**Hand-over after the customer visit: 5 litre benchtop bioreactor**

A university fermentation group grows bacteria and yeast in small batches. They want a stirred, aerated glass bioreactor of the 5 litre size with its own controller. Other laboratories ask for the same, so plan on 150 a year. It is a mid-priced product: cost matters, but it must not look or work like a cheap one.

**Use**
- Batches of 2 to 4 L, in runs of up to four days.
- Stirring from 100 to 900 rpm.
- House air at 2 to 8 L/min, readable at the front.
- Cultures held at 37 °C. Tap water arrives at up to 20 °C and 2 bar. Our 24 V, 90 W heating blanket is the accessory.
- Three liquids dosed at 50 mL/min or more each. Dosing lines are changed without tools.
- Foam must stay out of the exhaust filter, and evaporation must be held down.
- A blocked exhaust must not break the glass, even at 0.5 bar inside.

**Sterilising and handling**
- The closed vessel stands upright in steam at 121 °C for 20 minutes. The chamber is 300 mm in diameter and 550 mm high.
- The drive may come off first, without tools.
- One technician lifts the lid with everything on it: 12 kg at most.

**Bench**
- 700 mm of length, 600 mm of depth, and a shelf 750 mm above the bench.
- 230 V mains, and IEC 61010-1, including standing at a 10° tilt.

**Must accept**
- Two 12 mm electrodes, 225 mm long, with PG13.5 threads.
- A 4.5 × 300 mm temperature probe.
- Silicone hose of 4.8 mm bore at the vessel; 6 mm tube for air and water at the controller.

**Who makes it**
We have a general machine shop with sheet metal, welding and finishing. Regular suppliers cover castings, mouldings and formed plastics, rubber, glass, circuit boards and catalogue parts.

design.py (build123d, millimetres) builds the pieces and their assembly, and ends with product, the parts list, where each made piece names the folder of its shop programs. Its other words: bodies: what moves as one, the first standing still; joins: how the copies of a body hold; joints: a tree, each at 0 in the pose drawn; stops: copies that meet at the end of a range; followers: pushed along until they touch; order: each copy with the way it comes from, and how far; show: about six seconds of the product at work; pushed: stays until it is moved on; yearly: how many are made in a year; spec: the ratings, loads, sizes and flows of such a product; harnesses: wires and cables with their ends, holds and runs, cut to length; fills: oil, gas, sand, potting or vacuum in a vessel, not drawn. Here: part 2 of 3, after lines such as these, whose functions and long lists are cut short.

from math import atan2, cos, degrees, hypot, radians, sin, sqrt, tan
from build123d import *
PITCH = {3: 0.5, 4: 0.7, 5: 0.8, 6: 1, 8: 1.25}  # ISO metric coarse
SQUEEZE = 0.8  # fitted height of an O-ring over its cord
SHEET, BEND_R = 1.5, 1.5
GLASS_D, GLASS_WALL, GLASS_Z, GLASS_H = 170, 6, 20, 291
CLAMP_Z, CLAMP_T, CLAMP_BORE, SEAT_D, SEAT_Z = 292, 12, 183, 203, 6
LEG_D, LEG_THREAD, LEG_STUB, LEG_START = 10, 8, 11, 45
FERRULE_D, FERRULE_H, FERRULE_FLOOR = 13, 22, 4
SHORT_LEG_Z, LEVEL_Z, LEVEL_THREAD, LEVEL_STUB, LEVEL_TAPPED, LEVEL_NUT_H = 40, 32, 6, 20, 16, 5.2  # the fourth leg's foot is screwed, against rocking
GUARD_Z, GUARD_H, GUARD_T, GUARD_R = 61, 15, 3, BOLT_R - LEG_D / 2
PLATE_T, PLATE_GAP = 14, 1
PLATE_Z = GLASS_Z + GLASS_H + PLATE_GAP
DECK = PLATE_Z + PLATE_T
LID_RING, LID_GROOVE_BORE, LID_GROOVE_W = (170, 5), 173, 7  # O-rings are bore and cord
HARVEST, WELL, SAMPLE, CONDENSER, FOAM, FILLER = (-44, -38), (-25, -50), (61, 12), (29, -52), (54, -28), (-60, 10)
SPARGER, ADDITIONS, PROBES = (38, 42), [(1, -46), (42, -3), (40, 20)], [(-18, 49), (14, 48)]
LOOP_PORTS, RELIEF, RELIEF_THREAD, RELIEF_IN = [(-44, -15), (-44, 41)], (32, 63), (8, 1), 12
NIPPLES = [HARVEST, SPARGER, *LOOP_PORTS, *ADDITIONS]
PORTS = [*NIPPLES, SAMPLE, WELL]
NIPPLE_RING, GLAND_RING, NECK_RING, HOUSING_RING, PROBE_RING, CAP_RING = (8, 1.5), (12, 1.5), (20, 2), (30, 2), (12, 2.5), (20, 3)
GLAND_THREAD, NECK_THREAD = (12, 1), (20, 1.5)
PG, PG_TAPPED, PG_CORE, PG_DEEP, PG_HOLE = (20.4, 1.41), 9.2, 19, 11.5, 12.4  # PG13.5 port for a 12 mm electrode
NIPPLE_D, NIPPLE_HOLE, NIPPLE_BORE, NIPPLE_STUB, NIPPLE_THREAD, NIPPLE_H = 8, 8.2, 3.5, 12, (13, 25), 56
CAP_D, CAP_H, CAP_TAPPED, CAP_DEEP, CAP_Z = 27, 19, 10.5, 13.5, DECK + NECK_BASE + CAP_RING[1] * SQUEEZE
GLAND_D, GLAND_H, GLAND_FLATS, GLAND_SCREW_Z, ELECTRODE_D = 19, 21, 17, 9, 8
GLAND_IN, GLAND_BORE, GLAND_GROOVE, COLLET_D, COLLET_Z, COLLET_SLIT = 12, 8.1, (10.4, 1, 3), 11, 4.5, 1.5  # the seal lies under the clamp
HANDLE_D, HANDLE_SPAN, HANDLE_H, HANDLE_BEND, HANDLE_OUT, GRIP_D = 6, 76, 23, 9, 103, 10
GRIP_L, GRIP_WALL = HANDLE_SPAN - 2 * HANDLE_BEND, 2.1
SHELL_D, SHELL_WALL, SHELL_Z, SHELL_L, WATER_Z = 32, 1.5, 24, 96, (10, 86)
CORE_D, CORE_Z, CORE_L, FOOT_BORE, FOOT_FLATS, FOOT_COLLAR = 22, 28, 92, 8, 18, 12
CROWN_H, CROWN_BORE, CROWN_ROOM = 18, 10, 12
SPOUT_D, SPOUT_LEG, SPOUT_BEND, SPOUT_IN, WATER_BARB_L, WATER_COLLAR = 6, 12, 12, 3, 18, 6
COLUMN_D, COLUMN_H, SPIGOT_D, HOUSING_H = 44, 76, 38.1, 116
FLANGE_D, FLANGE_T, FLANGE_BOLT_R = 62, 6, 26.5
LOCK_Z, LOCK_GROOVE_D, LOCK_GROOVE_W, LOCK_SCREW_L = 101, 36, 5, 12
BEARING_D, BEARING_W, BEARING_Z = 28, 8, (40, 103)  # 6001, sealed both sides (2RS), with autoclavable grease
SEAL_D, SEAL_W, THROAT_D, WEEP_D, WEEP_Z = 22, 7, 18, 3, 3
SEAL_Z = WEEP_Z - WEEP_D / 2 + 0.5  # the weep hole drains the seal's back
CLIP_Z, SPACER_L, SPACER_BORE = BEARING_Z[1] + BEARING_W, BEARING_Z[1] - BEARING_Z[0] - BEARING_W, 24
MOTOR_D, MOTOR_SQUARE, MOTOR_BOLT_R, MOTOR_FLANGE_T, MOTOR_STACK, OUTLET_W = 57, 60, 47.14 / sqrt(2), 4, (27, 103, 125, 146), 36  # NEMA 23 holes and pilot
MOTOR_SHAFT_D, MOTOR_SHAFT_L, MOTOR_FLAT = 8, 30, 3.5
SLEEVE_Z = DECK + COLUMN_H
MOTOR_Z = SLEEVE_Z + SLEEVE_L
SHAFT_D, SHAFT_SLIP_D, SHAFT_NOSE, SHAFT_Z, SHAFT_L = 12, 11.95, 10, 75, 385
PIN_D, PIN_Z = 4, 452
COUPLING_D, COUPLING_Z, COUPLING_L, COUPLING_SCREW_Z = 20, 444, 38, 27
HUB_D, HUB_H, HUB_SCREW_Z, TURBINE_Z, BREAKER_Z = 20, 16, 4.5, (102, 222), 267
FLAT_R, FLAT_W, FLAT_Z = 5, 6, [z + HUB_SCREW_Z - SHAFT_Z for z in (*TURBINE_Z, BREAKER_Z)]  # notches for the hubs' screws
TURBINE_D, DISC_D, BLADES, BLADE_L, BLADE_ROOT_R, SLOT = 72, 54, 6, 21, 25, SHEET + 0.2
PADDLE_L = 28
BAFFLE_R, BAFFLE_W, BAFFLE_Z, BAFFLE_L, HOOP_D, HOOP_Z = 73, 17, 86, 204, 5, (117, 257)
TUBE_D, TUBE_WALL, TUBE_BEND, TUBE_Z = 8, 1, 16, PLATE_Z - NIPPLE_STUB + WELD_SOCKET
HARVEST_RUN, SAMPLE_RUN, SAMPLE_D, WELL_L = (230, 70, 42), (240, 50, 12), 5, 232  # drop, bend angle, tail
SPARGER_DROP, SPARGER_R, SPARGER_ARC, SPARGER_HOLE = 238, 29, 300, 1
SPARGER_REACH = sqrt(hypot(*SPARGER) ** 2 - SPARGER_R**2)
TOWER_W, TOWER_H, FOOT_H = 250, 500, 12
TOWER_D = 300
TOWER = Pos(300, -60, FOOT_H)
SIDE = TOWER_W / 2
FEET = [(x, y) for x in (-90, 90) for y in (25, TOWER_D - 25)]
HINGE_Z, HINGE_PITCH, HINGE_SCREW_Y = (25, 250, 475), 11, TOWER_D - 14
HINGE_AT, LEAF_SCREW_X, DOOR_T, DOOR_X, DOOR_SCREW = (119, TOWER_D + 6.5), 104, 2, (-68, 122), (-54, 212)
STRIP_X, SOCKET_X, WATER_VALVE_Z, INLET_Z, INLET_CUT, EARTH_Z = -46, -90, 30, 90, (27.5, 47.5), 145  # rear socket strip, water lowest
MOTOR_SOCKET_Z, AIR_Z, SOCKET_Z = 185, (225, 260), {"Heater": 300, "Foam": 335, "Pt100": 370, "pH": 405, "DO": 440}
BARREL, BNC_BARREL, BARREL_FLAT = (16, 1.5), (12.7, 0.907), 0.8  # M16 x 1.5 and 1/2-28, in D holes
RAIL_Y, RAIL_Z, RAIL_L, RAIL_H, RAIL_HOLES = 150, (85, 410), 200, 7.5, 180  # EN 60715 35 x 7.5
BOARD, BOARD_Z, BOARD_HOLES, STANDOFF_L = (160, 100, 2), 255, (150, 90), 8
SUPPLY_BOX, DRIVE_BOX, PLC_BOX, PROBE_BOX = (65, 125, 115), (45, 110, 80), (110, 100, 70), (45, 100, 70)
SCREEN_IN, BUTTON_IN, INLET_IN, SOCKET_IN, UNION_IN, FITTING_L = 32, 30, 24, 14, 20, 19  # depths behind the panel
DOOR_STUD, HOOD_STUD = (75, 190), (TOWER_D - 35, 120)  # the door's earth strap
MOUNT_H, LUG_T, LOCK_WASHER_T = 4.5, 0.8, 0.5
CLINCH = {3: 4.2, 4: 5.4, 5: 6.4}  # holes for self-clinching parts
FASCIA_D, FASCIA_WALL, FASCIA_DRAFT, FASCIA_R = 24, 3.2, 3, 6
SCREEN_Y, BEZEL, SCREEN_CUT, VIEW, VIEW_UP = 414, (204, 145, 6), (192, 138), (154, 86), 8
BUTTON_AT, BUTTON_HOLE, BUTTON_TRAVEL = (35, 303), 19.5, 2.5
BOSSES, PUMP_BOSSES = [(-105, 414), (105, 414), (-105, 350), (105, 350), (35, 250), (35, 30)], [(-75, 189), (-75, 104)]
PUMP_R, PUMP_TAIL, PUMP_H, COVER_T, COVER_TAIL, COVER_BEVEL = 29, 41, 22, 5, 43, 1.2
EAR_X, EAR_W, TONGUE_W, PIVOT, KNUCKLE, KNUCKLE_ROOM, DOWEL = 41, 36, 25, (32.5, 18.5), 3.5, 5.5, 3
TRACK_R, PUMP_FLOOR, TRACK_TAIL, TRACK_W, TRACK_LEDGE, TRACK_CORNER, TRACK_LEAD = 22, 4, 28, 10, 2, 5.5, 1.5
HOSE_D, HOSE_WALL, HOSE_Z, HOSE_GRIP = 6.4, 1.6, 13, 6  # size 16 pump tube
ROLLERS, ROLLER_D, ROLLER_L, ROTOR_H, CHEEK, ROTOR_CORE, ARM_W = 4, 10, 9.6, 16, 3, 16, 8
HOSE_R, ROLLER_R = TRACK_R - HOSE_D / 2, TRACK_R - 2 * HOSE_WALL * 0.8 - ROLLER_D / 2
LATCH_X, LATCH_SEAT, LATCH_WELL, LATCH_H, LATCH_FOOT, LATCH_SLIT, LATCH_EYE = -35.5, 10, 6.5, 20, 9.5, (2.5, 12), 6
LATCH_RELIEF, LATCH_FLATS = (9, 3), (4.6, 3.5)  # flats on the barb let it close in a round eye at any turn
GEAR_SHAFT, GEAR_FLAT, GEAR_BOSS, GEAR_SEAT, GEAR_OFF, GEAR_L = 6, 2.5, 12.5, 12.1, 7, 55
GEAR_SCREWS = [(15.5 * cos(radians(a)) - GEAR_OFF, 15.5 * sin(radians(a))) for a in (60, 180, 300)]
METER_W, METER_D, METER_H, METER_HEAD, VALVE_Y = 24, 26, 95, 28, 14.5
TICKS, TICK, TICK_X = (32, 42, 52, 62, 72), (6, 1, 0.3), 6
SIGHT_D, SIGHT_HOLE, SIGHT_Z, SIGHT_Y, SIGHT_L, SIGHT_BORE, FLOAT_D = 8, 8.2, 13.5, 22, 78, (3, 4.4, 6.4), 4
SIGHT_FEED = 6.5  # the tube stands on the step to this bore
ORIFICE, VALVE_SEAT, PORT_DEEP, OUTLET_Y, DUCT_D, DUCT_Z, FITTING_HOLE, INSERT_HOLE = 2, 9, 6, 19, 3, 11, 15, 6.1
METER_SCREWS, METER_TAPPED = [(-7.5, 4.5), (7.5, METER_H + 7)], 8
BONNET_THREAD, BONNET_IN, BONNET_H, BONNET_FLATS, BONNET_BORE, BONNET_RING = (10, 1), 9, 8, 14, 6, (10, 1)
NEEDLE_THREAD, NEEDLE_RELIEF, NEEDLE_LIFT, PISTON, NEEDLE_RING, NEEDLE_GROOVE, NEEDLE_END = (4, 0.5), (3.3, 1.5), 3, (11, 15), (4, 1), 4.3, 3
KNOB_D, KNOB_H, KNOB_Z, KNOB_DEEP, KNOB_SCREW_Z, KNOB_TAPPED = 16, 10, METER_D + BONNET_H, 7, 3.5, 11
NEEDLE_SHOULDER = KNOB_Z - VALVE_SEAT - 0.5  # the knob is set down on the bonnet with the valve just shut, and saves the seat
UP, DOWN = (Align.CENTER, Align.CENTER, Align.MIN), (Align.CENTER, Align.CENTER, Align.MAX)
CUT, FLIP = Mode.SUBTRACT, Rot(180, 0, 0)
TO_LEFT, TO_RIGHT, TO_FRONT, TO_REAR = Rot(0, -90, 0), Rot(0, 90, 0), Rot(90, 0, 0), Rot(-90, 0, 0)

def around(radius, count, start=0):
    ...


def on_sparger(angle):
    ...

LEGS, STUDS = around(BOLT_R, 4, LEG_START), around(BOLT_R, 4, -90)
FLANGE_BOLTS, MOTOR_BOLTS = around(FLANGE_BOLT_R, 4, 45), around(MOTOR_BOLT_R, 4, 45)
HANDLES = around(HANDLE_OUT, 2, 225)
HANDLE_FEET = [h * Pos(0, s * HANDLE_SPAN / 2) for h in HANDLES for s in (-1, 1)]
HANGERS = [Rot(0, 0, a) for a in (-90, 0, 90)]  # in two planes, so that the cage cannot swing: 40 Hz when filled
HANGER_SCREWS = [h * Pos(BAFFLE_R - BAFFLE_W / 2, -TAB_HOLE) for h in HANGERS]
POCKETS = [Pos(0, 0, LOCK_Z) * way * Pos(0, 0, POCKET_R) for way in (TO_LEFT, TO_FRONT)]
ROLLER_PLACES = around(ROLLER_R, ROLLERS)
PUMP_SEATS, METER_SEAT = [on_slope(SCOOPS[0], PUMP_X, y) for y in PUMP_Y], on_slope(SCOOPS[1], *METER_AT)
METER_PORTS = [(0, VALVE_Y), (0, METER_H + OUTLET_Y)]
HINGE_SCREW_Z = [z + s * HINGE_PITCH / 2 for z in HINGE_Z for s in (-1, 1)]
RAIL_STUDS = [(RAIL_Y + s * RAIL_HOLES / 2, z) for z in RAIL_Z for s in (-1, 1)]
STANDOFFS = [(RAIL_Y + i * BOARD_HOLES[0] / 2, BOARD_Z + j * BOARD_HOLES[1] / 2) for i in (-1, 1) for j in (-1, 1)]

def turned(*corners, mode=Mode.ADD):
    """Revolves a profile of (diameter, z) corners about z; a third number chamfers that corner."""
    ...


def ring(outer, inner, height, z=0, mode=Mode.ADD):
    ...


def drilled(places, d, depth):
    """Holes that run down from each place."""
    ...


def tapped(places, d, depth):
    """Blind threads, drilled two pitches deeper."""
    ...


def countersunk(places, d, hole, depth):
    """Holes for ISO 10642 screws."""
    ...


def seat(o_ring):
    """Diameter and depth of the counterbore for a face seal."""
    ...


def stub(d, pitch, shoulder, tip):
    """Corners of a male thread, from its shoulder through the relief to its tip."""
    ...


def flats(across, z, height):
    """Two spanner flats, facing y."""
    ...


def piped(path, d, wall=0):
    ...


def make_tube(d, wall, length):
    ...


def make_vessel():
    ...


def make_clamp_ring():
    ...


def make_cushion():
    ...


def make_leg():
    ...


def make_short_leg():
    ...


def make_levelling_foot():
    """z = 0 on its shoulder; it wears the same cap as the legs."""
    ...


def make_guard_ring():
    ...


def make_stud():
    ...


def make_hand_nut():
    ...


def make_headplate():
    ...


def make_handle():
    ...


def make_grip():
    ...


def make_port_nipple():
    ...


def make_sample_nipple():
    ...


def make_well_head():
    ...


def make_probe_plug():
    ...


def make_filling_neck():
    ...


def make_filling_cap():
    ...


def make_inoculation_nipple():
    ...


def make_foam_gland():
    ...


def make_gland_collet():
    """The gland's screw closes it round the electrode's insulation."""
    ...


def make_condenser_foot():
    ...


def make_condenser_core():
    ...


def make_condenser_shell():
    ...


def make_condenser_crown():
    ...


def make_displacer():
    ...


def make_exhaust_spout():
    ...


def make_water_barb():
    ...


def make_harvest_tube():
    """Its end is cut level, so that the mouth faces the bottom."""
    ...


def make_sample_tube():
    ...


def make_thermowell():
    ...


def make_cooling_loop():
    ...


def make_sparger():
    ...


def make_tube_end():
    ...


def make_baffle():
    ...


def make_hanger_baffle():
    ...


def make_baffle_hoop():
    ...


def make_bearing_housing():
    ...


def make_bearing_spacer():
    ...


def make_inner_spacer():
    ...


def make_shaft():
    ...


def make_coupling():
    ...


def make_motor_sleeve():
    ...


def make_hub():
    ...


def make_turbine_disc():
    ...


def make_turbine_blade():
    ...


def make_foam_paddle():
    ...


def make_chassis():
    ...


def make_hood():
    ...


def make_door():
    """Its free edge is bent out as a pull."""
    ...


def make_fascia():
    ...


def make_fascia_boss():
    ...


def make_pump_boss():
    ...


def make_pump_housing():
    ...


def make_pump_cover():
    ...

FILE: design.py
def make_latch_stud():
    catch = PUMP_H + COVER_T - LATCH_SEAT
    with BuildPart() as stud:
        turned((0, LATCH_H), (4.4, LATCH_H), (6.6, catch + 1), (6.6, catch + 0.4), (5.6, catch - 0.2), (5.6, 0), *stub(4, PITCH[4], 0, -LATCH_FOOT), (0, -LATCH_FOOT))
        with Locations((0, 0, LATCH_H)):
            Box(LATCH_SLIT[0], 8, LATCH_SLIT[1], align=DOWN, mode=CUT)
        flats(LATCH_FLATS[0], LATCH_H - LATCH_FLATS[1], LATCH_FLATS[1])
    return stud.part


def make_pump_rotor():
    with BuildPart() as rotor:
        with BuildSketch() as star:
            with PolarLocations(0, ROLLERS // 2, angular_range=180):
                SlotCenterToCenter(2 * ROLLER_R, ARM_W)
            fillet(star.vertices().sort_by_distance((0, 0, 0))[:ROLLERS], 9)
        extrude(amount=ROTOR_H / 2, both=True)
        gap = ROTOR_H / 2 - CHEEK
        turned((ROTOR_CORE, -gap), (2 * TRACK_R, -gap), (2 * TRACK_R, gap), (ROTOR_CORE, gap), mode=CUT)
        Hole(GEAR_SHAFT / 2)
        with Locations(*ROLLER_PLACES):
            Hole(DOWEL / 2)
        drilled([Rot(0, 0, 45) * TO_LEFT], 3, ROTOR_CORE)
    return rotor.part


def make_roller():
    with BuildPart() as roller:
        turned((DOWEL + 0.1, 0), (ROLLER_D, 0, 0.8), (ROLLER_D, ROLLER_L, 0.8), (DOWEL + 0.1, ROLLER_L))
    return roller.part


# ---- Flowmeter ----

def make_meter_body():
    front = [(0, VALVE_Y, METER_D)]
    with BuildPart() as body:
        Box(METER_W, METER_H, METER_D, align=(Align.CENTER, Align.MIN, Align.MIN))
        drilled([Pos(0, METER_H, SIGHT_Z) * TO_REAR], SIGHT_HOLE, METER_H - SIGHT_Y)
        drilled([Pos(0, METER_H, SIGHT_Z) * TO_REAR], SIGHT_FEED, METER_H - VALVE_Y)
        drilled(front, BONNET_THREAD[0] - BONNET_THREAD[1], METER_D - VALVE_SEAT)
        drilled(front, BONNET_THREAD[0], BONNET_IN + 1.5)
        drilled(front, *seat(BONNET_RING))
        drilled(front, ORIFICE, METER_D)
        drilled([Pos(0, VALVE_Y) * FLIP], INSERT_HOLE, PORT_DEEP)
        tapped([Pos(METER_SCREWS[0]) * FLIP], 3, METER_TAPPED)
        with BuildSketch(Plane.XY.offset(METER_D)), Locations(*[(TICK_X, y) for y in TICKS]):
            SlotOverall(*TICK[:2])
        extrude(amount=-TICK[2], mode=CUT)
    return body.part


def make_meter_head():
    with BuildPart() as head:
        Box(METER_W, METER_HEAD, METER_D, align=(Align.CENTER, Align.MIN, Align.MIN))
        drilled([Pos(0, 0, SIGHT_Z) * TO_FRONT], SIGHT_HOLE, SIGHT_Y + SIGHT_L - METER_H)
        drilled([Pos(0, 0, DUCT_Z) * TO_FRONT], DUCT_D, OUTLET_Y + 3)  # off centre, so that the float can't shut it
        drilled([Pos(0, OUTLET_Y) * FLIP], DUCT_D, DUCT_Z + 3)
        drilled([Pos(0, OUTLET_Y) * FLIP], INSERT_HOLE, PORT_DEEP)
        tapped([Pos(METER_SCREWS[1]) * Pos(0, -METER_H) * FLIP], 3, METER_TAPPED)
    return head.part


def sight_bore():
    """Diameter and height along the metering tube: throat, seat for the float, taper."""
    throat, low, high = SIGHT_BORE
    return [(throat, 0), (throat, 1), (low, 1 + (low - throat) / 2), (high, SIGHT_L)]


def make_meter_tube():
    with BuildPart() as tube:
        turned(*sight_bore(), (SIGHT_D, SIGHT_L), (SIGHT_D, 0))
    return tube.part


def make_valve_bonnet():
    with BuildPart() as bonnet:
        turned((NEEDLE_THREAD[0], BONNET_H), (16, BONNET_H, 0.6), (16, 0), *stub(*BONNET_THREAD, 0, -BONNET_IN), (NEEDLE_THREAD[0], -BONNET_IN))
        hexagon(BONNET_FLATS, -BONNET_IN, BONNET_IN + BONNET_H, Mode.INTERSECT)
        ceiling = VALVE_SEAT + PISTON[1] + NEEDLE_LIFT - METER_D
        turned((0, -BONNET_IN), (BONNET_BORE + 0.6, -BONNET_IN), (BONNET_BORE, 0.8 - BONNET_IN), (BONNET_BORE, ceiling), (0, ceiling), mode=CUT)
    return bonnet.part


def make_valve_needle():
    """z = 0 where the cone meets the seat."""
    (low, high), piston, groove, d, top = PISTON, BONNET_BORE - 0.1, NEEDLE_GROOVE, NEEDLE_THREAD[0], NEEDLE_SHOULDER
    with BuildPart() as needle:
        turned((0, -3), (ORIFICE - 0.75, -3), (ORIFICE + 1, 4), (ORIFICE + 1, low), (piston, low), (piston, low + 1.3), (groove, low + 1.3), (groove, high - 1.3),
               (piston, high - 1.3), (piston, high), (d, high), (d, top), (NEEDLE_END - 0.05, top), (NEEDLE_END - 0.05, top + 6, 0.3), (0, top + 6))
        ring(piston, *NEEDLE_RELIEF, high, CUT)
    return needle.part


def make_air_knob():
    with BuildPart() as knob:
        turned((0, 0), (KNOB_D, 0, 0.5), (KNOB_D, KNOB_H, 1), (0, KNOB_H))
        drilled([FLIP], NEEDLE_END, KNOB_DEEP)
        tapped([Pos(0, -KNOB_D / 2, KNOB_SCREW_Z) * TO_FRONT], 3, KNOB_TAPPED)
    return knob.part


def make_interface_board():
    with BuildPart() as board:
        Box(*BOARD, align=UP)
        with GridLocations(*BOARD_HOLES, 2, 2):
            Hole(1.6)
    return board.part


# ---- Bought parts ----

def hexagon(across, z, height, mode=Mode.ADD):
    with BuildSketch(Plane.XY.offset(z)) as sketch:
        RegularPolygon(across / 2, 6, major_radius=False)
    extrude(sketch.sketch, height, mode=mode)


def make_screw(kind, d, length):
    head, key = {"cap": ([(d, 0), (1.75 * d, 0), (1.75 * d, d, 0.4)], 0.75 * d), "sunk": ([(d, -0.62 * d), (2.24 * d, 0)], d / 2 + 0.5), "set": ([(d, 0)], d / 2),
                 "button": ([(d, 0), (1.9 * d, 0), (1.9 * d, 0.1 * d), (1.6 * d, 0.33 * d), (0.9 * d, 0.55 * d)], d / 2 + 0.5)}[kind]
    with BuildPart() as screw:
        turned((0, -length), (d, -length, 0.4), *head, (0, head[-1][1]))
        hexagon(key, head[-1][1], -0.4 * d, CUT)
    return screw.part


def make_tapping_screw():
    with BuildPart() as screw:
        turned((0, -13), (0.7, -13), (3.5, -10.2), (3.5, 0), (6.6, 0), (6.6, 2.9, 1.1), (0, 2.9))
        with Locations((0, 0, 2.9)), PolarLocations(0, 2, angular_range=180):
            Box(3.6, 0.8, 3, mode=CUT)
    return screw.part


def make_nut(d, across, height):
    with BuildPart() as nut:
        hexagon(across, 0, height)
        turned((d, 0), (across, 0), (across + 1.7 * height, height / 2), (across, height), (d, height), mode=Mode.INTERSECT)
    return nut.part


def make_clinch_nut(d):
    with BuildPart() as nut:
        turned((d, -0.9), (CLINCH[d], -0.9), (CLINCH[d], 0), (CLINCH[d] + 2.4, 0), (CLINCH[d] + 2.4, 2), (d, 2))
    return nut.part


def make_pin(d, length):
    with BuildPart() as pin:
        turned((0, 0), (d, 0, d / 10), (d, length, d / 10), (0, length))
    return pin.part


def make_o_ring(bore, cord):
    with BuildPart() as o_ring:
        Torus((bore + cord) / 2, cord / 2)
    return o_ring.part


def make_thumb_screw():
    with BuildPart() as screw:
        turned((0, -LOCK_SCREW_L), (4, -LOCK_SCREW_L, 0.4), (4, 0), (16, 0, 0.4), (16, 3.5, 0.4), (0, 3.5))
        with PolarLocations(8, 46):
            Box(0.6, 0.6, 8, rotation=(0, 0, 45), mode=CUT)
    return screw.part


def make_circlip(outer, inner, thickness):
    with BuildPart() as clip:
        ring(outer, inner, thickness)
        Box(outer / 5, outer, 3, align=(Align.CENTER, Align.MAX, Align.CENTER), mode=CUT)
    return clip.part


def make_lip_seal():
    """One lip holds the vessel's pressure, the other its suction as it cools."""
    with BuildPart() as seal:
        turned((15.2, 0), (SEAL_D, 0, 0.4), (SEAL_D, SEAL_W, 0.4), (19.4, SEAL_W), (19.4, 4), (16, 4), (13.6, 6.6), (SHAFT_SLIP_D, 6), (14.5, 3.5), (SHAFT_SLIP_D, 1))
    return seal.part


def make_relief_valve():
    with BuildPart() as valve:
        turned((0, -RELIEF_IN), (RELIEF_THREAD[0], -RELIEF_IN, 0.6), (RELIEF_THREAD[0], 0), (13, 0), (13, 24, 1), (0, 24))
        hexagon(14, 0, 8)
        drilled([Pos(0, 0, -RELIEF_IN) * FLIP], 4, RELIEF_IN + 6)
        drilled([p * Pos(0, 0, 13) * TO_RIGHT for p in around(6.5, 4)], 3, 3)
    return valve.part


def make_ferrule():
    with BuildPart() as ferrule:
        turned((0, 0), (FERRULE_D, 0, 1.5), (FERRULE_D, FERRULE_H, 0.5), (LEG_D - 0.3, FERRULE_H), (LEG_D - 0.3, FERRULE_FLOOR), (0, FERRULE_FLOOR))
    return ferrule.part


def make_rubber_foot():
    with BuildPart() as foot:
        turned((5.3, 0), (25, 0), (21, -FOOT_H, 0.8), (11, -FOOT_H), (11, -3.4), (5.3, -3.4))
    return foot.part


def make_foam_probe():
    with BuildPart() as probe:
        turned((0, -60), (3, -60), (3, -48), (ELECTRODE_D, -48, 1), (ELECTRODE_D, 65, 0.5), (4, 65), (4, 45), (0, 45))
    return probe.part


def make_motor_flange():
    with BuildPart() as flange:
        Box(MOTOR_SQUARE, MOTOR_SQUARE, MOTOR_FLANGE_T, align=UP)
        chamfer(flange.edges().filter_by(Axis.Z), 2)
        Cylinder(MOTOR_D / 2, MOTOR_STACK[0], align=UP)
        Cylinder(SPIGOT_D / 2 - 0.02, 1.6, align=DOWN)
        Hole(MOTOR_SHAFT_D / 2 + 0.03)
        countersunk([p * Pos(0, 0, MOTOR_FLANGE_T) for p in MOTOR_BOLTS], 4, 4.5, MOTOR_FLANGE_T)  # countersunk to order
    return flange.part


def make_motor_stator():
    return make_tube(MOTOR_D - 1, 13, MOTOR_STACK[1] - MOTOR_STACK[0])


def make_motor_end():
    _, low, seam, top = MOTOR_STACK
    with BuildPart() as end:
        turned((0, low), (MOTOR_D, low), (MOTOR_D, seam - 0.5), (MOTOR_D - 1, seam), (MOTOR_D, seam + 0.5), (MOTOR_D, top, 0.8), (0, top))
    return end.part


def make_motor_outlet():
    with BuildPart() as outlet:
        with BuildSketch(Plane.XY.offset(MOTOR_STACK[2])):
            with Locations((MOTOR_D / 2, 0)):
                RectangleRounded(17, OUTLET_W, 3)
            Circle(MOTOR_D / 2, mode=CUT)
        extrude(amount=MOTOR_STACK[3] - MOTOR_STACK[2] - 0.8)
    return outlet.part


def make_motor_shaft():
    low, high = MOTOR_STACK[0] + 0.05, MOTOR_STACK[1] - 0.05
    with BuildPart() as shaft:
        turned((0, -MOTOR_SHAFT_L), (MOTOR_SHAFT_D - 0.02, -MOTOR_SHAFT_L, 0.4), (MOTOR_SHAFT_D - 0.02, low), (29.9, low), (29.9, high), (0, high))
        with Locations((0, -MOTOR_FLAT - 1, -MOTOR_SHAFT_L)):
            Box(MOTOR_SHAFT_D, 2, 40, mode=CUT)
    return shaft.part


def make_gear_motor():
    with BuildPart() as motor:
        with Locations((-GEAR_OFF, 0)):
            Cylinder(18.5, 24, align=DOWN)
            Cylinder(17.25, GEAR_L, align=DOWN)
        Cylinder(6, 6, align=UP)
        drilled([(0, 0, 6)], GEAR_SHAFT + 0.04, 18)
        drilled(GEAR_SCREWS, 3, 4)
    return motor.part


def make_gear_shaft():
    with BuildPart() as shaft:
        turned((0, -12), (GEAR_SHAFT - 0.02, -12), (GEAR_SHAFT - 0.02, 21, 0.3), (0, 21))
        with Locations(Rot(0, 0, 45) * Pos(GEAR_FLAT + 1, 0, 21)):
            Box(2, GEAR_SHAFT, 24, mode=CUT)
    return shaft.part


def make_pump_tube():
    with BuildPart() as tube:
        with BuildLine() as path:
            Line((-COVER_TAIL, -HOSE_R), (0, -HOSE_R))
            CenterArc((0, 0), HOSE_R, -90, 180)
            Line((0, HOSE_R), (-COVER_TAIL, HOSE_R))
        piped(path.wire(), HOSE_D, HOSE_WALL)
        with BuildSketch(Plane.YZ.offset(-COVER_TAIL)), GridLocations(2 * HOSE_R, 0, 2, 1):
            Circle(HOSE_D / 2 + 2)
            Circle(HOSE_D / 2 - 1, mode=CUT)
        extrude(amount=COVER_TAIL - PUMP_TAIL)  # the stops take the rollers' drag
    return tube.part


SCREEN_CLAMPS = [p * Pos(0, y) for p in around(SCREEN_CUT[0] / 2 - 0.3, 2) for y in (-35, 35)]


def make_touch_panel():
    with BuildPart() as panel:
        with BuildSketch():
            RectangleRounded(*BEZEL[:2], 5)
        extrude(amount=BEZEL[2])
        chamfer(panel.edges().group_by(Axis.Z)[-1], 1.5)
        with BuildSketch():
            RectangleRounded(SCREEN_CUT[0] - 0.6, SCREEN_CUT[1] - 0.6, 4)
        extrude(amount=-SCREEN_IN)
        with Locations((0, VIEW_UP, BEZEL[2])):
            Box(*VIEW, 3, mode=CUT)
        with Locations((0, 23 - BEZEL[1] / 2, BEZEL[2])):
            Box(BEZEL[0], 0.6, 0.6, mode=CUT)  # edge of the front film
        with Locations(*SCREEN_CLAMPS), Locations((0, 0, -13)):
            Box(6, 10, 4, mode=CUT)
    return panel.part


def make_screen_clamp():
    with BuildPart() as clamp:
        with Locations((3, 0, -13)):
            Box(12, 10, 4)
        with Locations((5, 0, -FASCIA_WALL)):
            Cylinder(2.5, 16, align=DOWN)
    return clamp.part


def make_button_body():
    with BuildPart() as body:
        turned((0, -BUTTON_IN), (17, -BUTTON_IN), (17, -16), (19, -16), (19, 0), (22, 0), (22, 2, 1), (15.1, 2), (15.1, -6.5), (0, -6.5))
    return body.part


def make_insert():
    with BuildPart() as insert:
        ring(6, 5, PORT_DEEP, -PORT_DEEP)
    return insert.part


def make_push_in():
    with BuildPart() as fitting:
        hexagon(12, 0, 4)
        turned((0, -4), (5, -4), (5, 0), (11.8, 0), (11.8, 16.5), (10, 16.5), (10, FITTING_L), (0, FITTING_L))
        drilled([(0, 0, FITTING_L)], 6, 17)
        Hole(1.25)
    return fitting.part


def make_panel_socket(nose, outside, inside, bore=0, d=BARREL[0]):
    """A socket or union with a flatted, threaded barrel, put in from outside."""
    with BuildPart() as socket:
        turned((bore, -inside), (d - 3, -inside), (d - 3, -9), (d, -9), (d, 0), (d + 4, 0), (d + 4, 3), (nose, 3), (nose, outside), (bore, outside))
        with Locations((0, -d / 2)):
            Box(d, 2 * BARREL_FLAT, inside, align=DOWN, mode=CUT)
    return socket.part


def make_water_valve():
    """Coil and both ports stay outside the cabinet; only the leads pass the barrel."""
    with BuildPart() as valve:
        add(make_panel_socket(14, 4, SOCKET_IN))
        with Locations((0, 0, 3)):
            Box(26, 26, 30, align=UP)
        with Locations((0, 0, 33)):
            Box(30, 20, 14, align=UP)
            with GridLocations(16, 0, 2, 1):
                Cylinder(6, 24, align=UP)
        drilled([(x, 0, 57) for x in (-8, 8)], 6, 16)
    return valve.part


def make_mains_inlet():
    with BuildPart() as inlet:
        Box(31, 51.5, 3, align=UP)
        Box(INLET_CUT[0] - 0.2, INLET_CUT[1] - 0.2, INLET_IN, align=DOWN)
        with BuildSketch(Plane.XZ):
            Polygon((-13, -9), (13, -9), (INLET_CUT[0] / 2 + 0.5, -SHEET), (-INLET_CUT[0] / 2 - 0.5, -SHEET), align=None)  # snaps
        extrude(amount=5, both=True)
        with Locations((0, 13.5, 3)):
            Box(24.5, 16.5, 17, align=DOWN, mode=CUT)  # IEC 60320 C14
        with Locations((-7, 15.5, -14), (7, 15.5, -14), (0, 11.5, -14)):
            Box(2, 4, 14, align=UP)
        with Locations((0, -14, 3)):
            Box(19, 13, 3, align=UP)
    return inlet.part


def make_din_rail():
    with BuildPart() as rail:
        with BuildSketch(Plane.YZ):
            Polygon((0, 0), (13.5, 0), (13.5, RAIL_H - 1), (17.5, RAIL_H - 1), (17.5, RAIL_H), (12.5, RAIL_H), (12.5, 1), (0, 1), align=None)
            mirror(about=Plane.YZ)
        extrude(amount=RAIL_L / 2, both=True)
        with GridLocations(RAIL_HOLES, 0, 2, 1):
            Hole(2.25)
    return rail.part


def make_rail_unit(width, height, depth):
    """z = 0 on the rail's front."""
    with BuildPart() as unit:
        Box(width, height, depth, align=UP)
        Box(width, height, 4, align=DOWN)
        Box(width, 35, 1, align=DOWN, mode=CUT)
        Box(width, 33.8, 4, align=DOWN, mode=CUT)
    return unit.part


def make_tie_mount():
    with BuildPart() as mount:
        Box(19, 19, 1.5, align=UP)
        Box(8, 5, MOUNT_H, align=UP)
        with Locations((0, 0, 1.5)):
            Box(4, 5, 1.8, align=UP, mode=CUT)
    return mount.part


def make_hinge_frame():
    """The hinge's axis is z."""
    wall, screws = SIDE - SHEET - HINGE_AT[0], HINGE_SCREW_Y - HINGE_AT[1]
    with BuildPart() as leaf:
        Cylinder(wall, 22)
        Box(wall, 6 - screws, 22, align=(Align.MIN, Align.MAX, Align.CENTER))
        turned((4, -5.05), (13.4, -5.05), (13.4, 5.05), (4, 5.05), mode=CUT)
        drilled([Pos(wall, screws, s * HINGE_PITCH / 2) * TO_RIGHT for s in (-1, 1)], 4, wall)
    return leaf.part


def make_hinge_leaf():
    door, screws = HINGE_AT[1] - TOWER_D - DOOR_T, LEAF_SCREW_X - HINGE_AT[0]
    with BuildPart() as leaf:
        Box(6 - screws, door, 22, align=(Align.MAX, Align.MAX, Align.CENTER))
        Box(14, 14, 22, mode=CUT)
        Box(7, door, 10, align=(Align.MAX, Align.MAX, Align.CENTER))
        Cylinder(door, 10)
        Hole(2.03)
        drilled([Pos(screws, 0, s * HINGE_PITCH / 2) * TO_REAR for s in (-1, 1)], 4, door)
    return leaf.part


# ---- Places ----

def copies(piece, places, first=Location(), then=Location()):
    return [first * Location(place) * then * piece for place in places]


def up(z):
    return Pos(0, 0, z)


def hung(port, turn=0):
    """Under a port, with x pointing away from the shaft."""
    return Pos(*port, TUBE_Z) * Rot(0, 0, degrees(atan2(port[1], port[0])) + turn)


def sunk(o_ring):
    return o_ring[1] * SQUEEZE / 2


FASCIA = TOWER * TO_FRONT
PUMPS, METER = [FASCIA * p for p in PUMP_SEATS], FASCIA * METER_SEAT
ROTORS = [p * up(HOSE_Z) for p in PUMPS]
VALVE, SIGHT = METER * Pos(0, VALVE_Y), METER * Pos(0, SIGHT_Y, SIGHT_Z) * TO_REAR
FLOAT_REST = 1 + FLOAT_D / sqrt(2) - SIGHT_BORE[0] / 2
SCREEN, BUTTON = FASCIA * Pos(0, SCREEN_Y, FASCIA_D), FASCIA * Pos(*BUTTON_AT, FASCIA_D)
LEFT_WALL = TOWER * Plane.YZ.offset(-SIDE).location
WATER_VALVE, INLET, EARTH, MOTOR_SOCKET, AIR_IN, AIR_OUT = [TOWER * Pos(SOCKET_X, TOWER_D, z) * TO_REAR for z in (WATER_VALVE_Z, INLET_Z, EARTH_Z, MOTOR_SOCKET_Z, *AIR_Z)]
SOCKETS = {name: TOWER * Pos(SOCKET_X, TOWER_D, z) * TO_REAR for name, z in SOCKET_Z.items()}
EARTHS = [(EARTH * FLIP, SHEET), (TOWER * Pos(SIDE, *HOOD_STUD) * TO_LEFT, SHEET), (TOWER * Pos(DOOR_STUD[0], TOWER_D + DOOR_T, DOOR_STUD[1]) * TO_FRONT, DOOR_T)]
EARTH_FACES = [stud * up(sheet) for stud, sheet in EARTHS]  # masked from the powder
DOOR_LOCK = TOWER * Pos(DOOR_SCREW[0], TOWER_D, DOOR_SCREW[1]) * TO_REAR
DRIVE, SUPPLY, PLC, PROBE_UNIT = [LEFT_WALL * Pos(y, RAIL_Z[k], SHEET + RAIL_H) for y, k in ((125, 0), (190, 0), (127, 1), (205, 1))]
HUBS = [up(z) for z in (*TURBINE_Z, BREAKER_Z)]
COOLER, SPARGER_TOP = Pos(*CONDENSER, DECK), hung(SPARGER, 180 - degrees(atan2(SPARGER_R, SPARGER_REACH)))
SPARGER_END = SPARGER_TOP * on_sparger(SPARGER_ARC) * TO_RIGHT
LOCKS = [up(DECK) * p * up(LOCK_SCREW_L) for p in POCKETS]
TIE_MOUNTS = {"Button": FASCIA * Pos(-35, 285, -SHEET) * FLIP, **{name: LEFT_WALL * Pos(y, z, SHEET) * Rot(0, 0, turn) for name, y, z, turn in (
    ("Panel supply", 70, 320, 90), ("Pump 2", 78, 185, -90), ("Pump 3", 85, 140, -90), ("Foam", 190, 325, 0), ("Drive output", 220, 185, 0), ("Water valve", 240, 110, -90))}}
HINGES = [TOWER * Pos(*HINGE_AT, z) for z in HINGE_Z]

if __name__ == "__main__":
    assembly = Compound(children=[
        up(CLAMP_Z) * make_clamp_ring(),  # Clamp ring-1
        *copies(make_leg(), LEGS[:3], up(CLAMP_Z)),  # Leg
        up(CLAMP_Z) * LEGS[3] * make_short_leg(),  # Short leg-1
        LEGS[3] * up(LEVEL_Z) * make_levelling_foot(),  # Levelling foot-1
        LEGS[3] * up(SHORT_LEG_Z - LEVEL_NUT_H) * make_nut(LEVEL_THREAD, 10, LEVEL_NUT_H),  # Lock nut-1
        *copies(make_ferrule(), LEGS),  # Leg cap
        up(GUARD_Z) * make_guard_ring(),  # Guard ring-1
        *copies(make_stud(), STUDS, up(CLAMP_Z + CLAMP_T)),  # Stud
        up(CLAMP_Z + SEAT_Z) * make_cushion(),  # Cushion-1
        up(GLASS_Z) * make_vessel(),  # Vessel-1
        *copies(make_hand_nut(), STUDS, up(DECK)),  # Hand nut
        up(PLATE_Z) * make_headplate(),  # Headplate-1
        up(PLATE_Z - PLATE_GAP + sunk(LID_RING)) * make_o_ring(LID_GROOVE_BORE - 1, LID_RING[1]),  # Lid O-ring-1
        *copies(make_handle(), HANDLES, up(DECK)),  # Handle
        *copies(make_grip(), HANDLES, up(DECK + HANDLE_H), TO_FRONT * up(-GRIP_L / 2)),  # Grip
        *copies(make_screw("sunk", 4, 20), HANDLE_FEET, up(PLATE_Z + 0.12), FLIP),  # Handle screw
        *copies(make_port_nipple(), NIPPLES, up(PLATE_Z)),  # Port nipple
        Pos(*SAMPLE, PLATE_Z) * make_sample_nipple(),  # Sample nipple-1
        Pos(*WELL, PLATE_Z) * make_well_head(),  # Well head-1
        *copies(make_o_ring(*NIPPLE_RING), PORTS, up(PLATE_Z + sunk(NIPPLE_RING))),  # Small O-ring
        Pos(*FOAM, DECK + sum(GLAND_GROOVE[1:]) / 2) * make_o_ring(*NIPPLE_RING),  # Small O-ring-10
        Pos(*RELIEF, DECK - sunk(NIPPLE_RING)) * make_o_ring(*NIPPLE_RING),  # Small O-ring-11
        Pos(*RELIEF, DECK) * make_relief_valve(),  # Relief valve-1
        *copies(make_tube(16, 3.8, 1.6), PORTS, up(DECK)),  # Port washer
        *copies(make_nut(NIPPLE_D, 13, 6.8), PORTS, up(DECK + 1.6)),  # Port nut
        Pos(*LOOP_PORTS[0], TUBE_Z) * make_cooling_loop(),  # Cooling loop-1
        hung(HARVEST) * make_harvest_tube(),  # Harvest tube-1
        hung(WELL) * FLIP * make_thermowell(),  # Thermowell-1
        hung(SAMPLE) * make_sample_tube(),  # Sample tube-1
        SPARGER_TOP * make_sparger(),  # Sparger-1
        *copies(make_tube_end(), [hung(WELL) * FLIP * up(WELL_L), SPARGER_END]),  # Tube end
        up(BAFFLE_Z) * Rot(0, 0, 180) * make_baffle(),  # Baffle-1
        *copies(make_hanger_baffle(), HANGERS, up(BAFFLE_Z)),  # Hanger baffle
        *copies(make_baffle_hoop(), map(up, HOOP_Z)),  # Baffle hoop
        *copies(make_screw("cap", 4, 8), HANGER_SCREWS, up(PLATE_Z - SHEET), FLIP),  # Baffle screw
        *copies(make_probe_plug(), PROBES, up(DECK)),  # Probe plug
        *copies(make_o_ring(*PROBE_RING), PROBES, up(DECK - PG_DEEP + sunk(PROBE_RING))),  # Plug O-ring
        Pos(*FILLER, DECK) * make_filling_neck(),  # Filling neck-1
        Pos(*FILLER, DECK - sunk(NECK_RING)) * make_o_ring(*NECK_RING),  # Neck O-ring-1
        Pos(*FILLER, CAP_Z - sunk(CAP_RING)) * make_o_ring(*CAP_RING),  # Cap O-ring-1
        Pos(*FILLER, CAP_Z) * make_filling_cap(),  # Filling cap-1
        Pos(*FILLER, CAP_Z + CAP_H) * make_inoculation_nipple(),  # Inoculation nipple-1
        *copies(make_o_ring(*GLAND_RING), [CONDENSER, FOAM], up(DECK - sunk(GLAND_RING))),  # Gland O-ring
        Pos(*FOAM, DECK) * make_foam_gland(),  # Foam gland-1
        Pos(*FOAM, DECK) * make_foam_probe(),  # Foam probe-1
        Pos(*FOAM, DECK + COLLET_Z) * make_gland_collet(),  # Gland collet-1
        Pos(*FOAM, DECK + GLAND_SCREW_Z) * TO_RIGHT * up(COLLET_D / 2 + 5) * make_screw("cap", 4, 5),  # Gland screw-1
        COOLER * make_condenser_foot(),  # Condenser foot-1
        COOLER * up(-PLATE_T) * FLIP * make_nut(GLAND_THREAD[0], 18, 6),  # Condenser nut-1
        COOLER * up(CORE_Z) * make_condenser_core(),  # Condenser core-1
        COOLER * up(SHELL_Z) * make_condenser_shell(),  # Condenser shell-1
        COOLER * up(SHELL_Z + SHELL_L) * make_condenser_crown(),  # Condenser crown-1
        COOLER * up(SHELL_Z + SHELL_L) * make_displacer(),  # Displacer-1
        COOLER * up(SHELL_Z + SHELL_L + CROWN_H - SPOUT_IN) * make_exhaust_spout(),  # Exhaust spout-1
        *copies(make_water_barb(), map(up, WATER_Z), COOLER * Pos(0, -SHELL_D / 2, SHELL_Z), TO_FRONT),  # Water barb
        up(DECK) * make_bearing_housing(),  # Bearing housing-1
        up(DECK - sunk(HOUSING_RING)) * make_o_ring(*HOUSING_RING),  # Housing O-ring-1
        *copies(make_screw("cap", 4, 12), FLANGE_BOLTS, up(DECK + FLANGE_T)),  # Housing screw
        up(DECK + SEAL_Z) * FLIP * make_lip_seal(),  # Lip seal-1
        *copies(make_tube(BEARING_D, 5.4, BEARING_W), map(up, BEARING_Z), up(DECK)),  # Bearing outer ring
        *copies(make_tube(17.1, 2.55, BEARING_W), map(up, BEARING_Z), up(DECK)),  # Bearing inner ring
        up(DECK + BEARING_Z[0] + BEARING_W) * make_bearing_spacer(),  # Bearing spacer-1
        up(DECK + BEARING_Z[0] + BEARING_W) * make_inner_spacer(),  # Inner spacer-1
        *copies(make_circlip(15, 11.5, 1), [up(BEARING_Z[0] - 1), up(CLIP_Z)], up(DECK)),  # Shaft circlip
        up(DECK + CLIP_Z) * make_circlip(29.4, 24, 1.2),  # Bore circlip-1
        up(SHAFT_Z) * make_shaft(),  # Shaft-1
        Pos(-COUPLING_D / 2, 0, PIN_Z) * TO_RIGHT * make_pin(PIN_D, COUPLING_D),  # Cross pin-1
        *copies(make_hub(), HUBS),  # Hub
        *copies(make_screw("set", 4, 5), HUBS, up(HUB_SCREW_Z), TO_LEFT * up(FLAT_R + 5)),  # Hub screw
        *copies(make_turbine_disc(), HUBS[:2]),  # Turbine disc
        *copies(make_turbine_blade(), [h * p * TO_FRONT for h in HUBS[:2] for p in around(0, BLADES, 30)]),  # Turbine blade
        *copies(make_foam_paddle(), around((HUB_D + PADDLE_L) / 2, 2, 90), HUBS[2], TO_FRONT),  # Foam paddle
        up(COUPLING_Z) * make_coupling(),  # Coupling-1
        up(COUPLING_Z + COUPLING_SCREW_Z) * TO_FRONT * up(MOTOR_FLAT + 6) * make_screw("set", 4, 6),  # Coupling screw-1
        up(SLEEVE_Z) * make_motor_sleeve(),  # Motor sleeve-1
        *copies(make_thumb_screw(), LOCKS),  # Thumb screw
        up(MOTOR_Z) * make_motor_flange(),  # Motor flange-1
        up(MOTOR_Z + MOTOR_STACK[0]) * make_motor_stator(),  # Motor stator-1
        up(MOTOR_Z) * make_motor_end(),  # Motor end-1
        up(MOTOR_Z) * make_motor_outlet(),  # Motor outlet-1
        up(MOTOR_Z) * make_motor_shaft(),  # Motor shaft-1
        *copies(make_screw("sunk", 4, 10), MOTOR_BOLTS, up(MOTOR_Z + MOTOR_FLANGE_T - 0.12)),  # Motor screw
        TOWER * make_chassis(),  # Chassis-1
        TOWER * make_hood(),  # Hood-1
        *copies(make_clinch_nut(5), FEET, TOWER * up(SHEET)),  # Foot nut
        *copies(make_rubber_foot(), FEET, TOWER),  # Rubber foot
        *copies(make_screw("button", 5, 8), FEET, TOWER * up(-3.4), FLIP),  # Foot screw
        TOWER * Pos(0, TOWER_D + DOOR_T) * TO_FRONT * make_door(),  # Door-1
        *copies(make_hinge_frame(), HINGES),  # Hinge frame
        *copies(make_hinge_leaf(), HINGES),  # Hinge leaf
        *copies(make_screw("button", 4, 6), map(up, HINGE_SCREW_Z), TOWER * Pos(SIDE, HINGE_SCREW_Y), TO_RIGHT),  # Hinge screw
        *copies(make_screw("button", 4, 6), map(up, HINGE_SCREW_Z), TOWER * Pos(LEAF_SCREW_X, TOWER_D), TO_FRONT),  # Hinge screw
        DOOR_LOCK * up(-SHEET) * FLIP * make_clinch_nut(4),  # Door nut-1
        DOOR_LOCK * up(DOOR_T) * make_screw("button", 4, 8),  # Door screw-1
        FASCIA * make_fascia(),  # Fascia-1
        *copies(make_fascia_boss(), BOSSES, FASCIA),  # Fascia boss
        *copies(make_pump_boss(), PUMP_BOSSES, FASCIA),  # Pump boss
        *copies(make_tapping_screw(), BOSSES + PUMP_BOSSES, FASCIA * up(-SHEET), FLIP),  # Fascia screw
        SCREEN * make_touch_panel(),  # Touch panel-1
        SCREEN * Pos(0, VIEW_UP, BEZEL[2] - 1.5) * Box(*VIEW, 1.2, align=UP),  # Screen-1
        *copies(make_screen_clamp(), SCREEN_CLAMPS, SCREEN),  # Panel clamp
        BUTTON * make_button_body(),  # Button body-1
        BUTTON * up(-4) * make_pin(15, 6.8),  # Button-1
        BUTTON * up(-FASCIA_WALL) * FLIP * make_nut(19, 22, 3),  # Button nut-1
        *copies(make_pump_housing(), PUMPS),  # Pump housing
        *copies(make_gear_motor(), PUMPS, then=up(-FASCIA_WALL)),  # Gear motor
        *copies(make_gear_shaft(), PUMPS, then=up(-FASCIA_WALL)),  # Gear motor shaft
        *copies(make_screw("sunk", 3, 10), [p * Pos(*s, PUMP_FLOOR - 0.09) for p in PUMPS for s in GEAR_SCREWS]),  # Pump screw

        *copies(make_pump_rotor(), ROTORS),  # Pump rotor
        *copies(make_screw("set", 3, 5), ROTORS, then=Rot(0, 0, 45) * TO_RIGHT * up(GEAR_FLAT + 5)),  # Rotor screw
        *copies(make_roller(), [r * p for r in ROTORS for p in ROLLER_PLACES], then=up(-ROLLER_L / 2)),  # Roller
        *copies(make_pin(DOWEL, ROTOR_H), [r * p for r in ROTORS for p in ROLLER_PLACES], then=up(-ROTOR_H / 2)),  # Roller pin
        *copies(make_pump_tube(), ROTORS),  # Pump tube
        *copies(make_latch_stud(), PUMPS, then=Pos(LATCH_X, 0, LATCH_SEAT)),  # Latch stud
        *copies(make_pump_cover(), PUMPS, then=up(PUMP_H)),  # Pump cover
        *copies(make_pin(DOWEL, EAR_W), PUMPS, then=Pos(PIVOT[0], EAR_W / 2, PIVOT[1]) * TO_FRONT),  # Cover pin
        METER * make_meter_body(),  # Meter body-1
        METER * Pos(0, METER_H) * make_meter_head(),  # Meter head-1
        SIGHT * make_meter_tube(),  # Meter tube-1
        SIGHT * up(FLOAT_REST) * Sphere(FLOAT_D / 2),  # Float-1
        VALVE * up(METER_D) * make_valve_bonnet(),  # Valve bonnet-1
        VALVE * up(METER_D - sunk(BONNET_RING)) * make_o_ring(*BONNET_RING),  # Bonnet O-ring-1
        VALVE * up(VALVE_SEAT) * make_valve_needle(),  # Valve needle-1
        VALVE * up(VALVE_SEAT + sum(PISTON) / 2) * make_o_ring(NEEDLE_GROOVE, NEEDLE_RING[1]),  # Needle O-ring-1
        VALVE * up(KNOB_Z) * make_air_knob(),  # Air knob-1
        VALVE * up(KNOB_Z + KNOB_SCREW_Z) * TO_FRONT * up((NEEDLE_END - 0.05) / 2 + 6) * make_screw("set", 3, 6),  # Knob screw-1
        *copies(make_insert(), METER_PORTS, METER, FLIP),  # Port insert
        *copies(make_push_in(), METER_PORTS, METER, FLIP),  # Air fitting
        *copies(make_screw("button", 3, 10), METER_SCREWS, METER * up(-FASCIA_WALL), FLIP),  # Meter screw
        *copies(make_pin(4, 10), RAIL_STUDS, LEFT_WALL),  # Clinch stud
        *copies(make_pin(4, 10), [stud for stud, _ in EARTHS]),  # Clinch stud
        *copies(make_din_rail(), [(RAIL_Y, z, SHEET) for z in RAIL_Z], LEFT_WALL),  # Rail
        *copies(make_nut(4, 7, 3.2), RAIL_STUDS, LEFT_WALL * up(SHEET + 1)),  # Rail nut
        *copies(make_tube(8, 1.85, LOCK_WASHER_T), EARTH_FACES, then=up(LUG_T)),  # Earth washer
        *copies(make_nut(4, 7, 3.2), EARTH_FACES, then=up(LUG_T + LOCK_WASHER_T)),  # Earth nut
        SUPPLY * make_rail_unit(*SUPPLY_BOX),  # Power supply-1
        DRIVE * make_rail_unit(*DRIVE_BOX),  # Servo drive-1
        PLC * make_rail_unit(*PLC_BOX),  # PLC-1
        PROBE_UNIT * make_rail_unit(*PROBE_BOX),  # Transmitter-1
        *copies(make_tube(CLINCH[3], 0.6, STANDOFF_L), STANDOFFS, LEFT_WALL),  # Standoff
        LEFT_WALL * Pos(RAIL_Y, BOARD_Z, STANDOFF_L) * make_interface_board(),  # Interface board-1
        *copies(make_screw("button", 3, 6), STANDOFFS, LEFT_WALL * up(STANDOFF_L + BOARD[2])),  # Board screw
        *copies(make_tie_mount(), TIE_MOUNTS.values()),  # Tie mount
        INLET * make_mains_inlet(),  # Mains inlet-1
        MOTOR_SOCKET * make_panel_socket(17, SOCKET_IN, SOCKET_IN),  # Motor socket-1
        SOCKETS["Heater"] * make_panel_socket(12, 14, SOCKET_IN),  # Heater socket-1
        SOCKETS["Foam"] * make_panel_socket(12, 10, SOCKET_IN),  # Foam socket-1
        SOCKETS["Pt100"] * make_panel_socket(12, 10, SOCKET_IN),  # Pt100 socket-1
        SOCKETS["DO"] * make_panel_socket(12, 10, SOCKET_IN),  # DO socket-1
        SOCKETS["pH"] * make_panel_socket(9.6, 15, UNION_IN, d=BNC_BARREL[0]),  # BNC socket-1
        SOCKETS["pH"] * FLIP * up(SHEET) * make_nut(BNC_BARREL[0], 16, 2.8),  # BNC nut-1
        WATER_VALVE * make_water_valve(),  # Water valve-1
        AIR_IN * make_panel_socket(14, 40, UNION_IN, 4),  # Air inlet-1
        AIR_OUT * make_panel_socket(14, 25, UNION_IN, 4),  # Air outlet-1
        *copies(make_nut(BARREL[0], 19, 2.8), [WATER_VALVE, MOTOR_SOCKET, AIR_IN, AIR_OUT, *[p for name, p in SOCKETS.items() if name != "pH"]], then=FLIP * up(SHEET)),  # Socket nut
    ])


# ---- Product ----

def named(piece, *numbers):
    """Copies of a piece: the first so many, or from one number to another."""
    first, last = numbers if numbers[1:] else (1, *numbers)
    return [f"{piece}-{k}" for k in range(first, last + 1)]


def at(place, x=0, y=0, z=0):
    return [round(v, 3) for v in (place * Pos(x, y, z)).position]


def way(place, x=0, y=0, z=0):
    return [round(v, 6) for v in (place * Pos(x, y, z)).position - place.position]


def made(material, finish, *pieces, **more):
    return {p: {"folder": p.lower().replace(" ", "_"), "material": material, "finish": finish, **more} for p in pieces}


def bought(name, material, finish, grams, **more):
    return {"bought": name, "material": material, "finish": finish, "grams": grams, **more}


def thread(male, d, pitch, start, end, xy=(0, 0)):
    return {"male": male, "d": d, "pitch": pitch, "from": [*xy, start], "to": [*xy, end]}


def put(names, side=None, travel=30, **more):
    return {"put": [names] if isinstance(names, str) else names, **({"from": side, "travel": travel} if side else {}), **more}


def group(name, *steps):
    return {"group": name, "steps": list(steps)}


def joint(name, kind, on, place, axis, span=None, **more):
    return {"name": name, "type": kind, "on": on, "moves": name, "at": place, "axis": axis, **({"range": span} if span else {}), **more}


ABOVE, BELOW, LEFT, RIGHT, FRONT, REAR = [0, 0, 1], [0, 0, -1], [-1, 0, 0], [1, 0, 0], [0, -1, 0], [0, 1, 0]
S316, S304, STEEL, GREY = "stainless steel 316L", "stainless steel 304", "stainless steel", "#c6c6c6 paint"
SERVO, GEARED = "brushless servo motor 57 mm, 24 V 100 W, 0.9 N m at 1000 rpm, with Hall sensors and lead", "DC spur gear motor 37 x 55 with leads, 24 V 6 W, 100 rpm, 0.35 N m"
PANEL, SWITCH, HINGE = "touch panel 7 inch, cut-out 192 x 138, 24 V 6 W", "latching push button switch M19, blue cap, 24 V 5 A", "cabinet hinge 22 mm, tapped M4, opens 180 degrees"

pieces = {
    **made("borosilicate glass 3.3", "clear", "Vessel", "Meter tube"),
    **made(S304, STEEL, "Clamp ring", "Leg", "Short leg", "Levelling foot", "Guard ring", "Hand nut", "Handle", "Bearing spacer", "Inner spacer", "Coupling", "Valve needle"),
    **made(S316, STEEL, "Headplate", "Port nipple", "Harvest tube", "Thermowell", "Sample tube", "Sparger", "Tube end", "Baffle", "Hanger baffle", "Baffle hoop",
           "Probe plug", "Filling neck", "Filling cap", "Inoculation nipple", "Foam gland", "Condenser foot", "Condenser core", "Condenser shell", "Condenser crown",
           "Exhaust spout", "Water barb", "Bearing housing", "Shaft", "Hub", "Turbine disc", "Turbine blade", "Foam paddle", "Stud", "Sample nipple", "Well head",
           "Cooling loop", "Displacer"),
    **made("PEEK", "#b9ab94 plastic", "Gland collet"),
    **made("silicone", "#48484a rubber", "Cushion", "Grip"),
    **made("aluminium 6061-T6", "aluminium", "Motor sleeve", "Pump rotor"),
    **made("steel DC01", GREY, "Chassis", "Hood", "Door"),
    **made("ABS", GREY, "Fascia"),
    **made("ABS", "white plastic", "Fascia boss", "Pump boss"),
    **made("acetal (POM)", "white plastic", "Pump housing", "Roller", "Latch stud"),
    **made("aluminium 6061-T6", "black anodised aluminium", "Air knob"),
    **made("PC", "#3f62b0 plastic", "Pump cover"),
    **made("acrylic", "clear", "Meter body"),
    **made("acrylic", "white plastic", "Meter head"),
    **made("brass C360", "nickel", "Valve bonnet"),
    **made("FR4", "green", "Interface board"),
    **{p: {"bought": size, "material": "stainless steel 316", "finish": STEEL} for p, size in {
        "Lock nut": "ISO4032 M6", "Handle screw": "ISO10642 M4x20", "Port washer": "ISO7089 M8", "Port nut": "ISO4032 M8", "Condenser nut": "ISO4035 M12x1", "Baffle screw": "ISO4762 M4x8",
        "Gland screw": "ISO4762 M4x5", "Housing screw": "ISO4762 M4x12", "Cross pin": "ISO2338 4x20", "Hub screw": "ISO4026 M4x5", "Coupling screw": "ISO4026 M4x6",
        "Motor screw": "ISO10642 M4x10", "Foot screw": "ISO7380 M5x8", "Hinge screw": "ISO7380 M4x6", "Door screw": "ISO7380 M4x8", "Fascia screw": "TAPPING 3.5x13",
        "Pump screw": "ISO10642 M3x10", "Rotor screw": "ISO4026 M3x5", "Roller pin": "ISO2338 3x16",
        "Knob screw": "ISO4026 M3x6", "Meter screw": "ISO7380 M3x10", "Rail nut": "ISO4032 M4", "Earth nut": "ISO4032 M4", "Board screw": "ISO7380 M3x6"}.items()},
    **{p: {"bought": size} for p, size in {"Foot nut": "CLINCH M5", "Door nut": "CLINCH M4", "Clinch stud": "STUD M4x10", "Standoff": "STANDOFF M3x8", "Port insert": "INSERT M5x6"}.items()},
    **{p: {"bought": "BEARING 6001", "material": "stainless steel 440C"} for p in ("Bearing outer ring", "Bearing inner ring")},
    **{f"{p} O-ring": {"bought": f"ORING {bore}x{cord}", "material": "rubber EPDM", "finish": "black rubber"} for p, (bore, cord) in {
        "Small": NIPPLE_RING, "Plug": PROBE_RING, "Neck": NECK_RING, "Cap": CAP_RING, "Gland": GLAND_RING, "Housing": HOUSING_RING, "Bonnet": BONNET_RING, "Needle": NEEDLE_RING}.items()},
    "Lid O-ring": {"bought": "ORING 170x5", "material": "silicone", "finish": "#b5352f rubber"},
    "Cover pin": bought("hinge pin 3 x 36, one end straight-knurled", "stainless steel 303", STEEL, 2),
    "Float": bought("black glass ball 4 mm, flowmeter float", "glass", "black plastic", 0.08),
    "Leg cap": bought("rubber ferrule for 10 mm legs", "rubber EPDM", "black rubber", 2),
    "Lip seal": bought("rotary shaft seal 12 x 22 x 7, FKM body, two opposed PTFE lips, dry-running on unhardened shafts, 3 bar", "rubber FKM", "black rubber", 4),
    "Relief valve": bought("relief valve M8 x 1, opens at 0.35 bar, 15 L/min at 0.5 bar, autoclavable", S316, STEEL, 24, threads=[thread(True, *RELIEF_THREAD, 0, -RELIEF_IN)]),
    "Shaft circlip": bought("shaft circlip DIN 471 12 x 1, groove 11.5 x 1.1", "stainless spring steel 301", STEEL, 0.5, flexible=True),
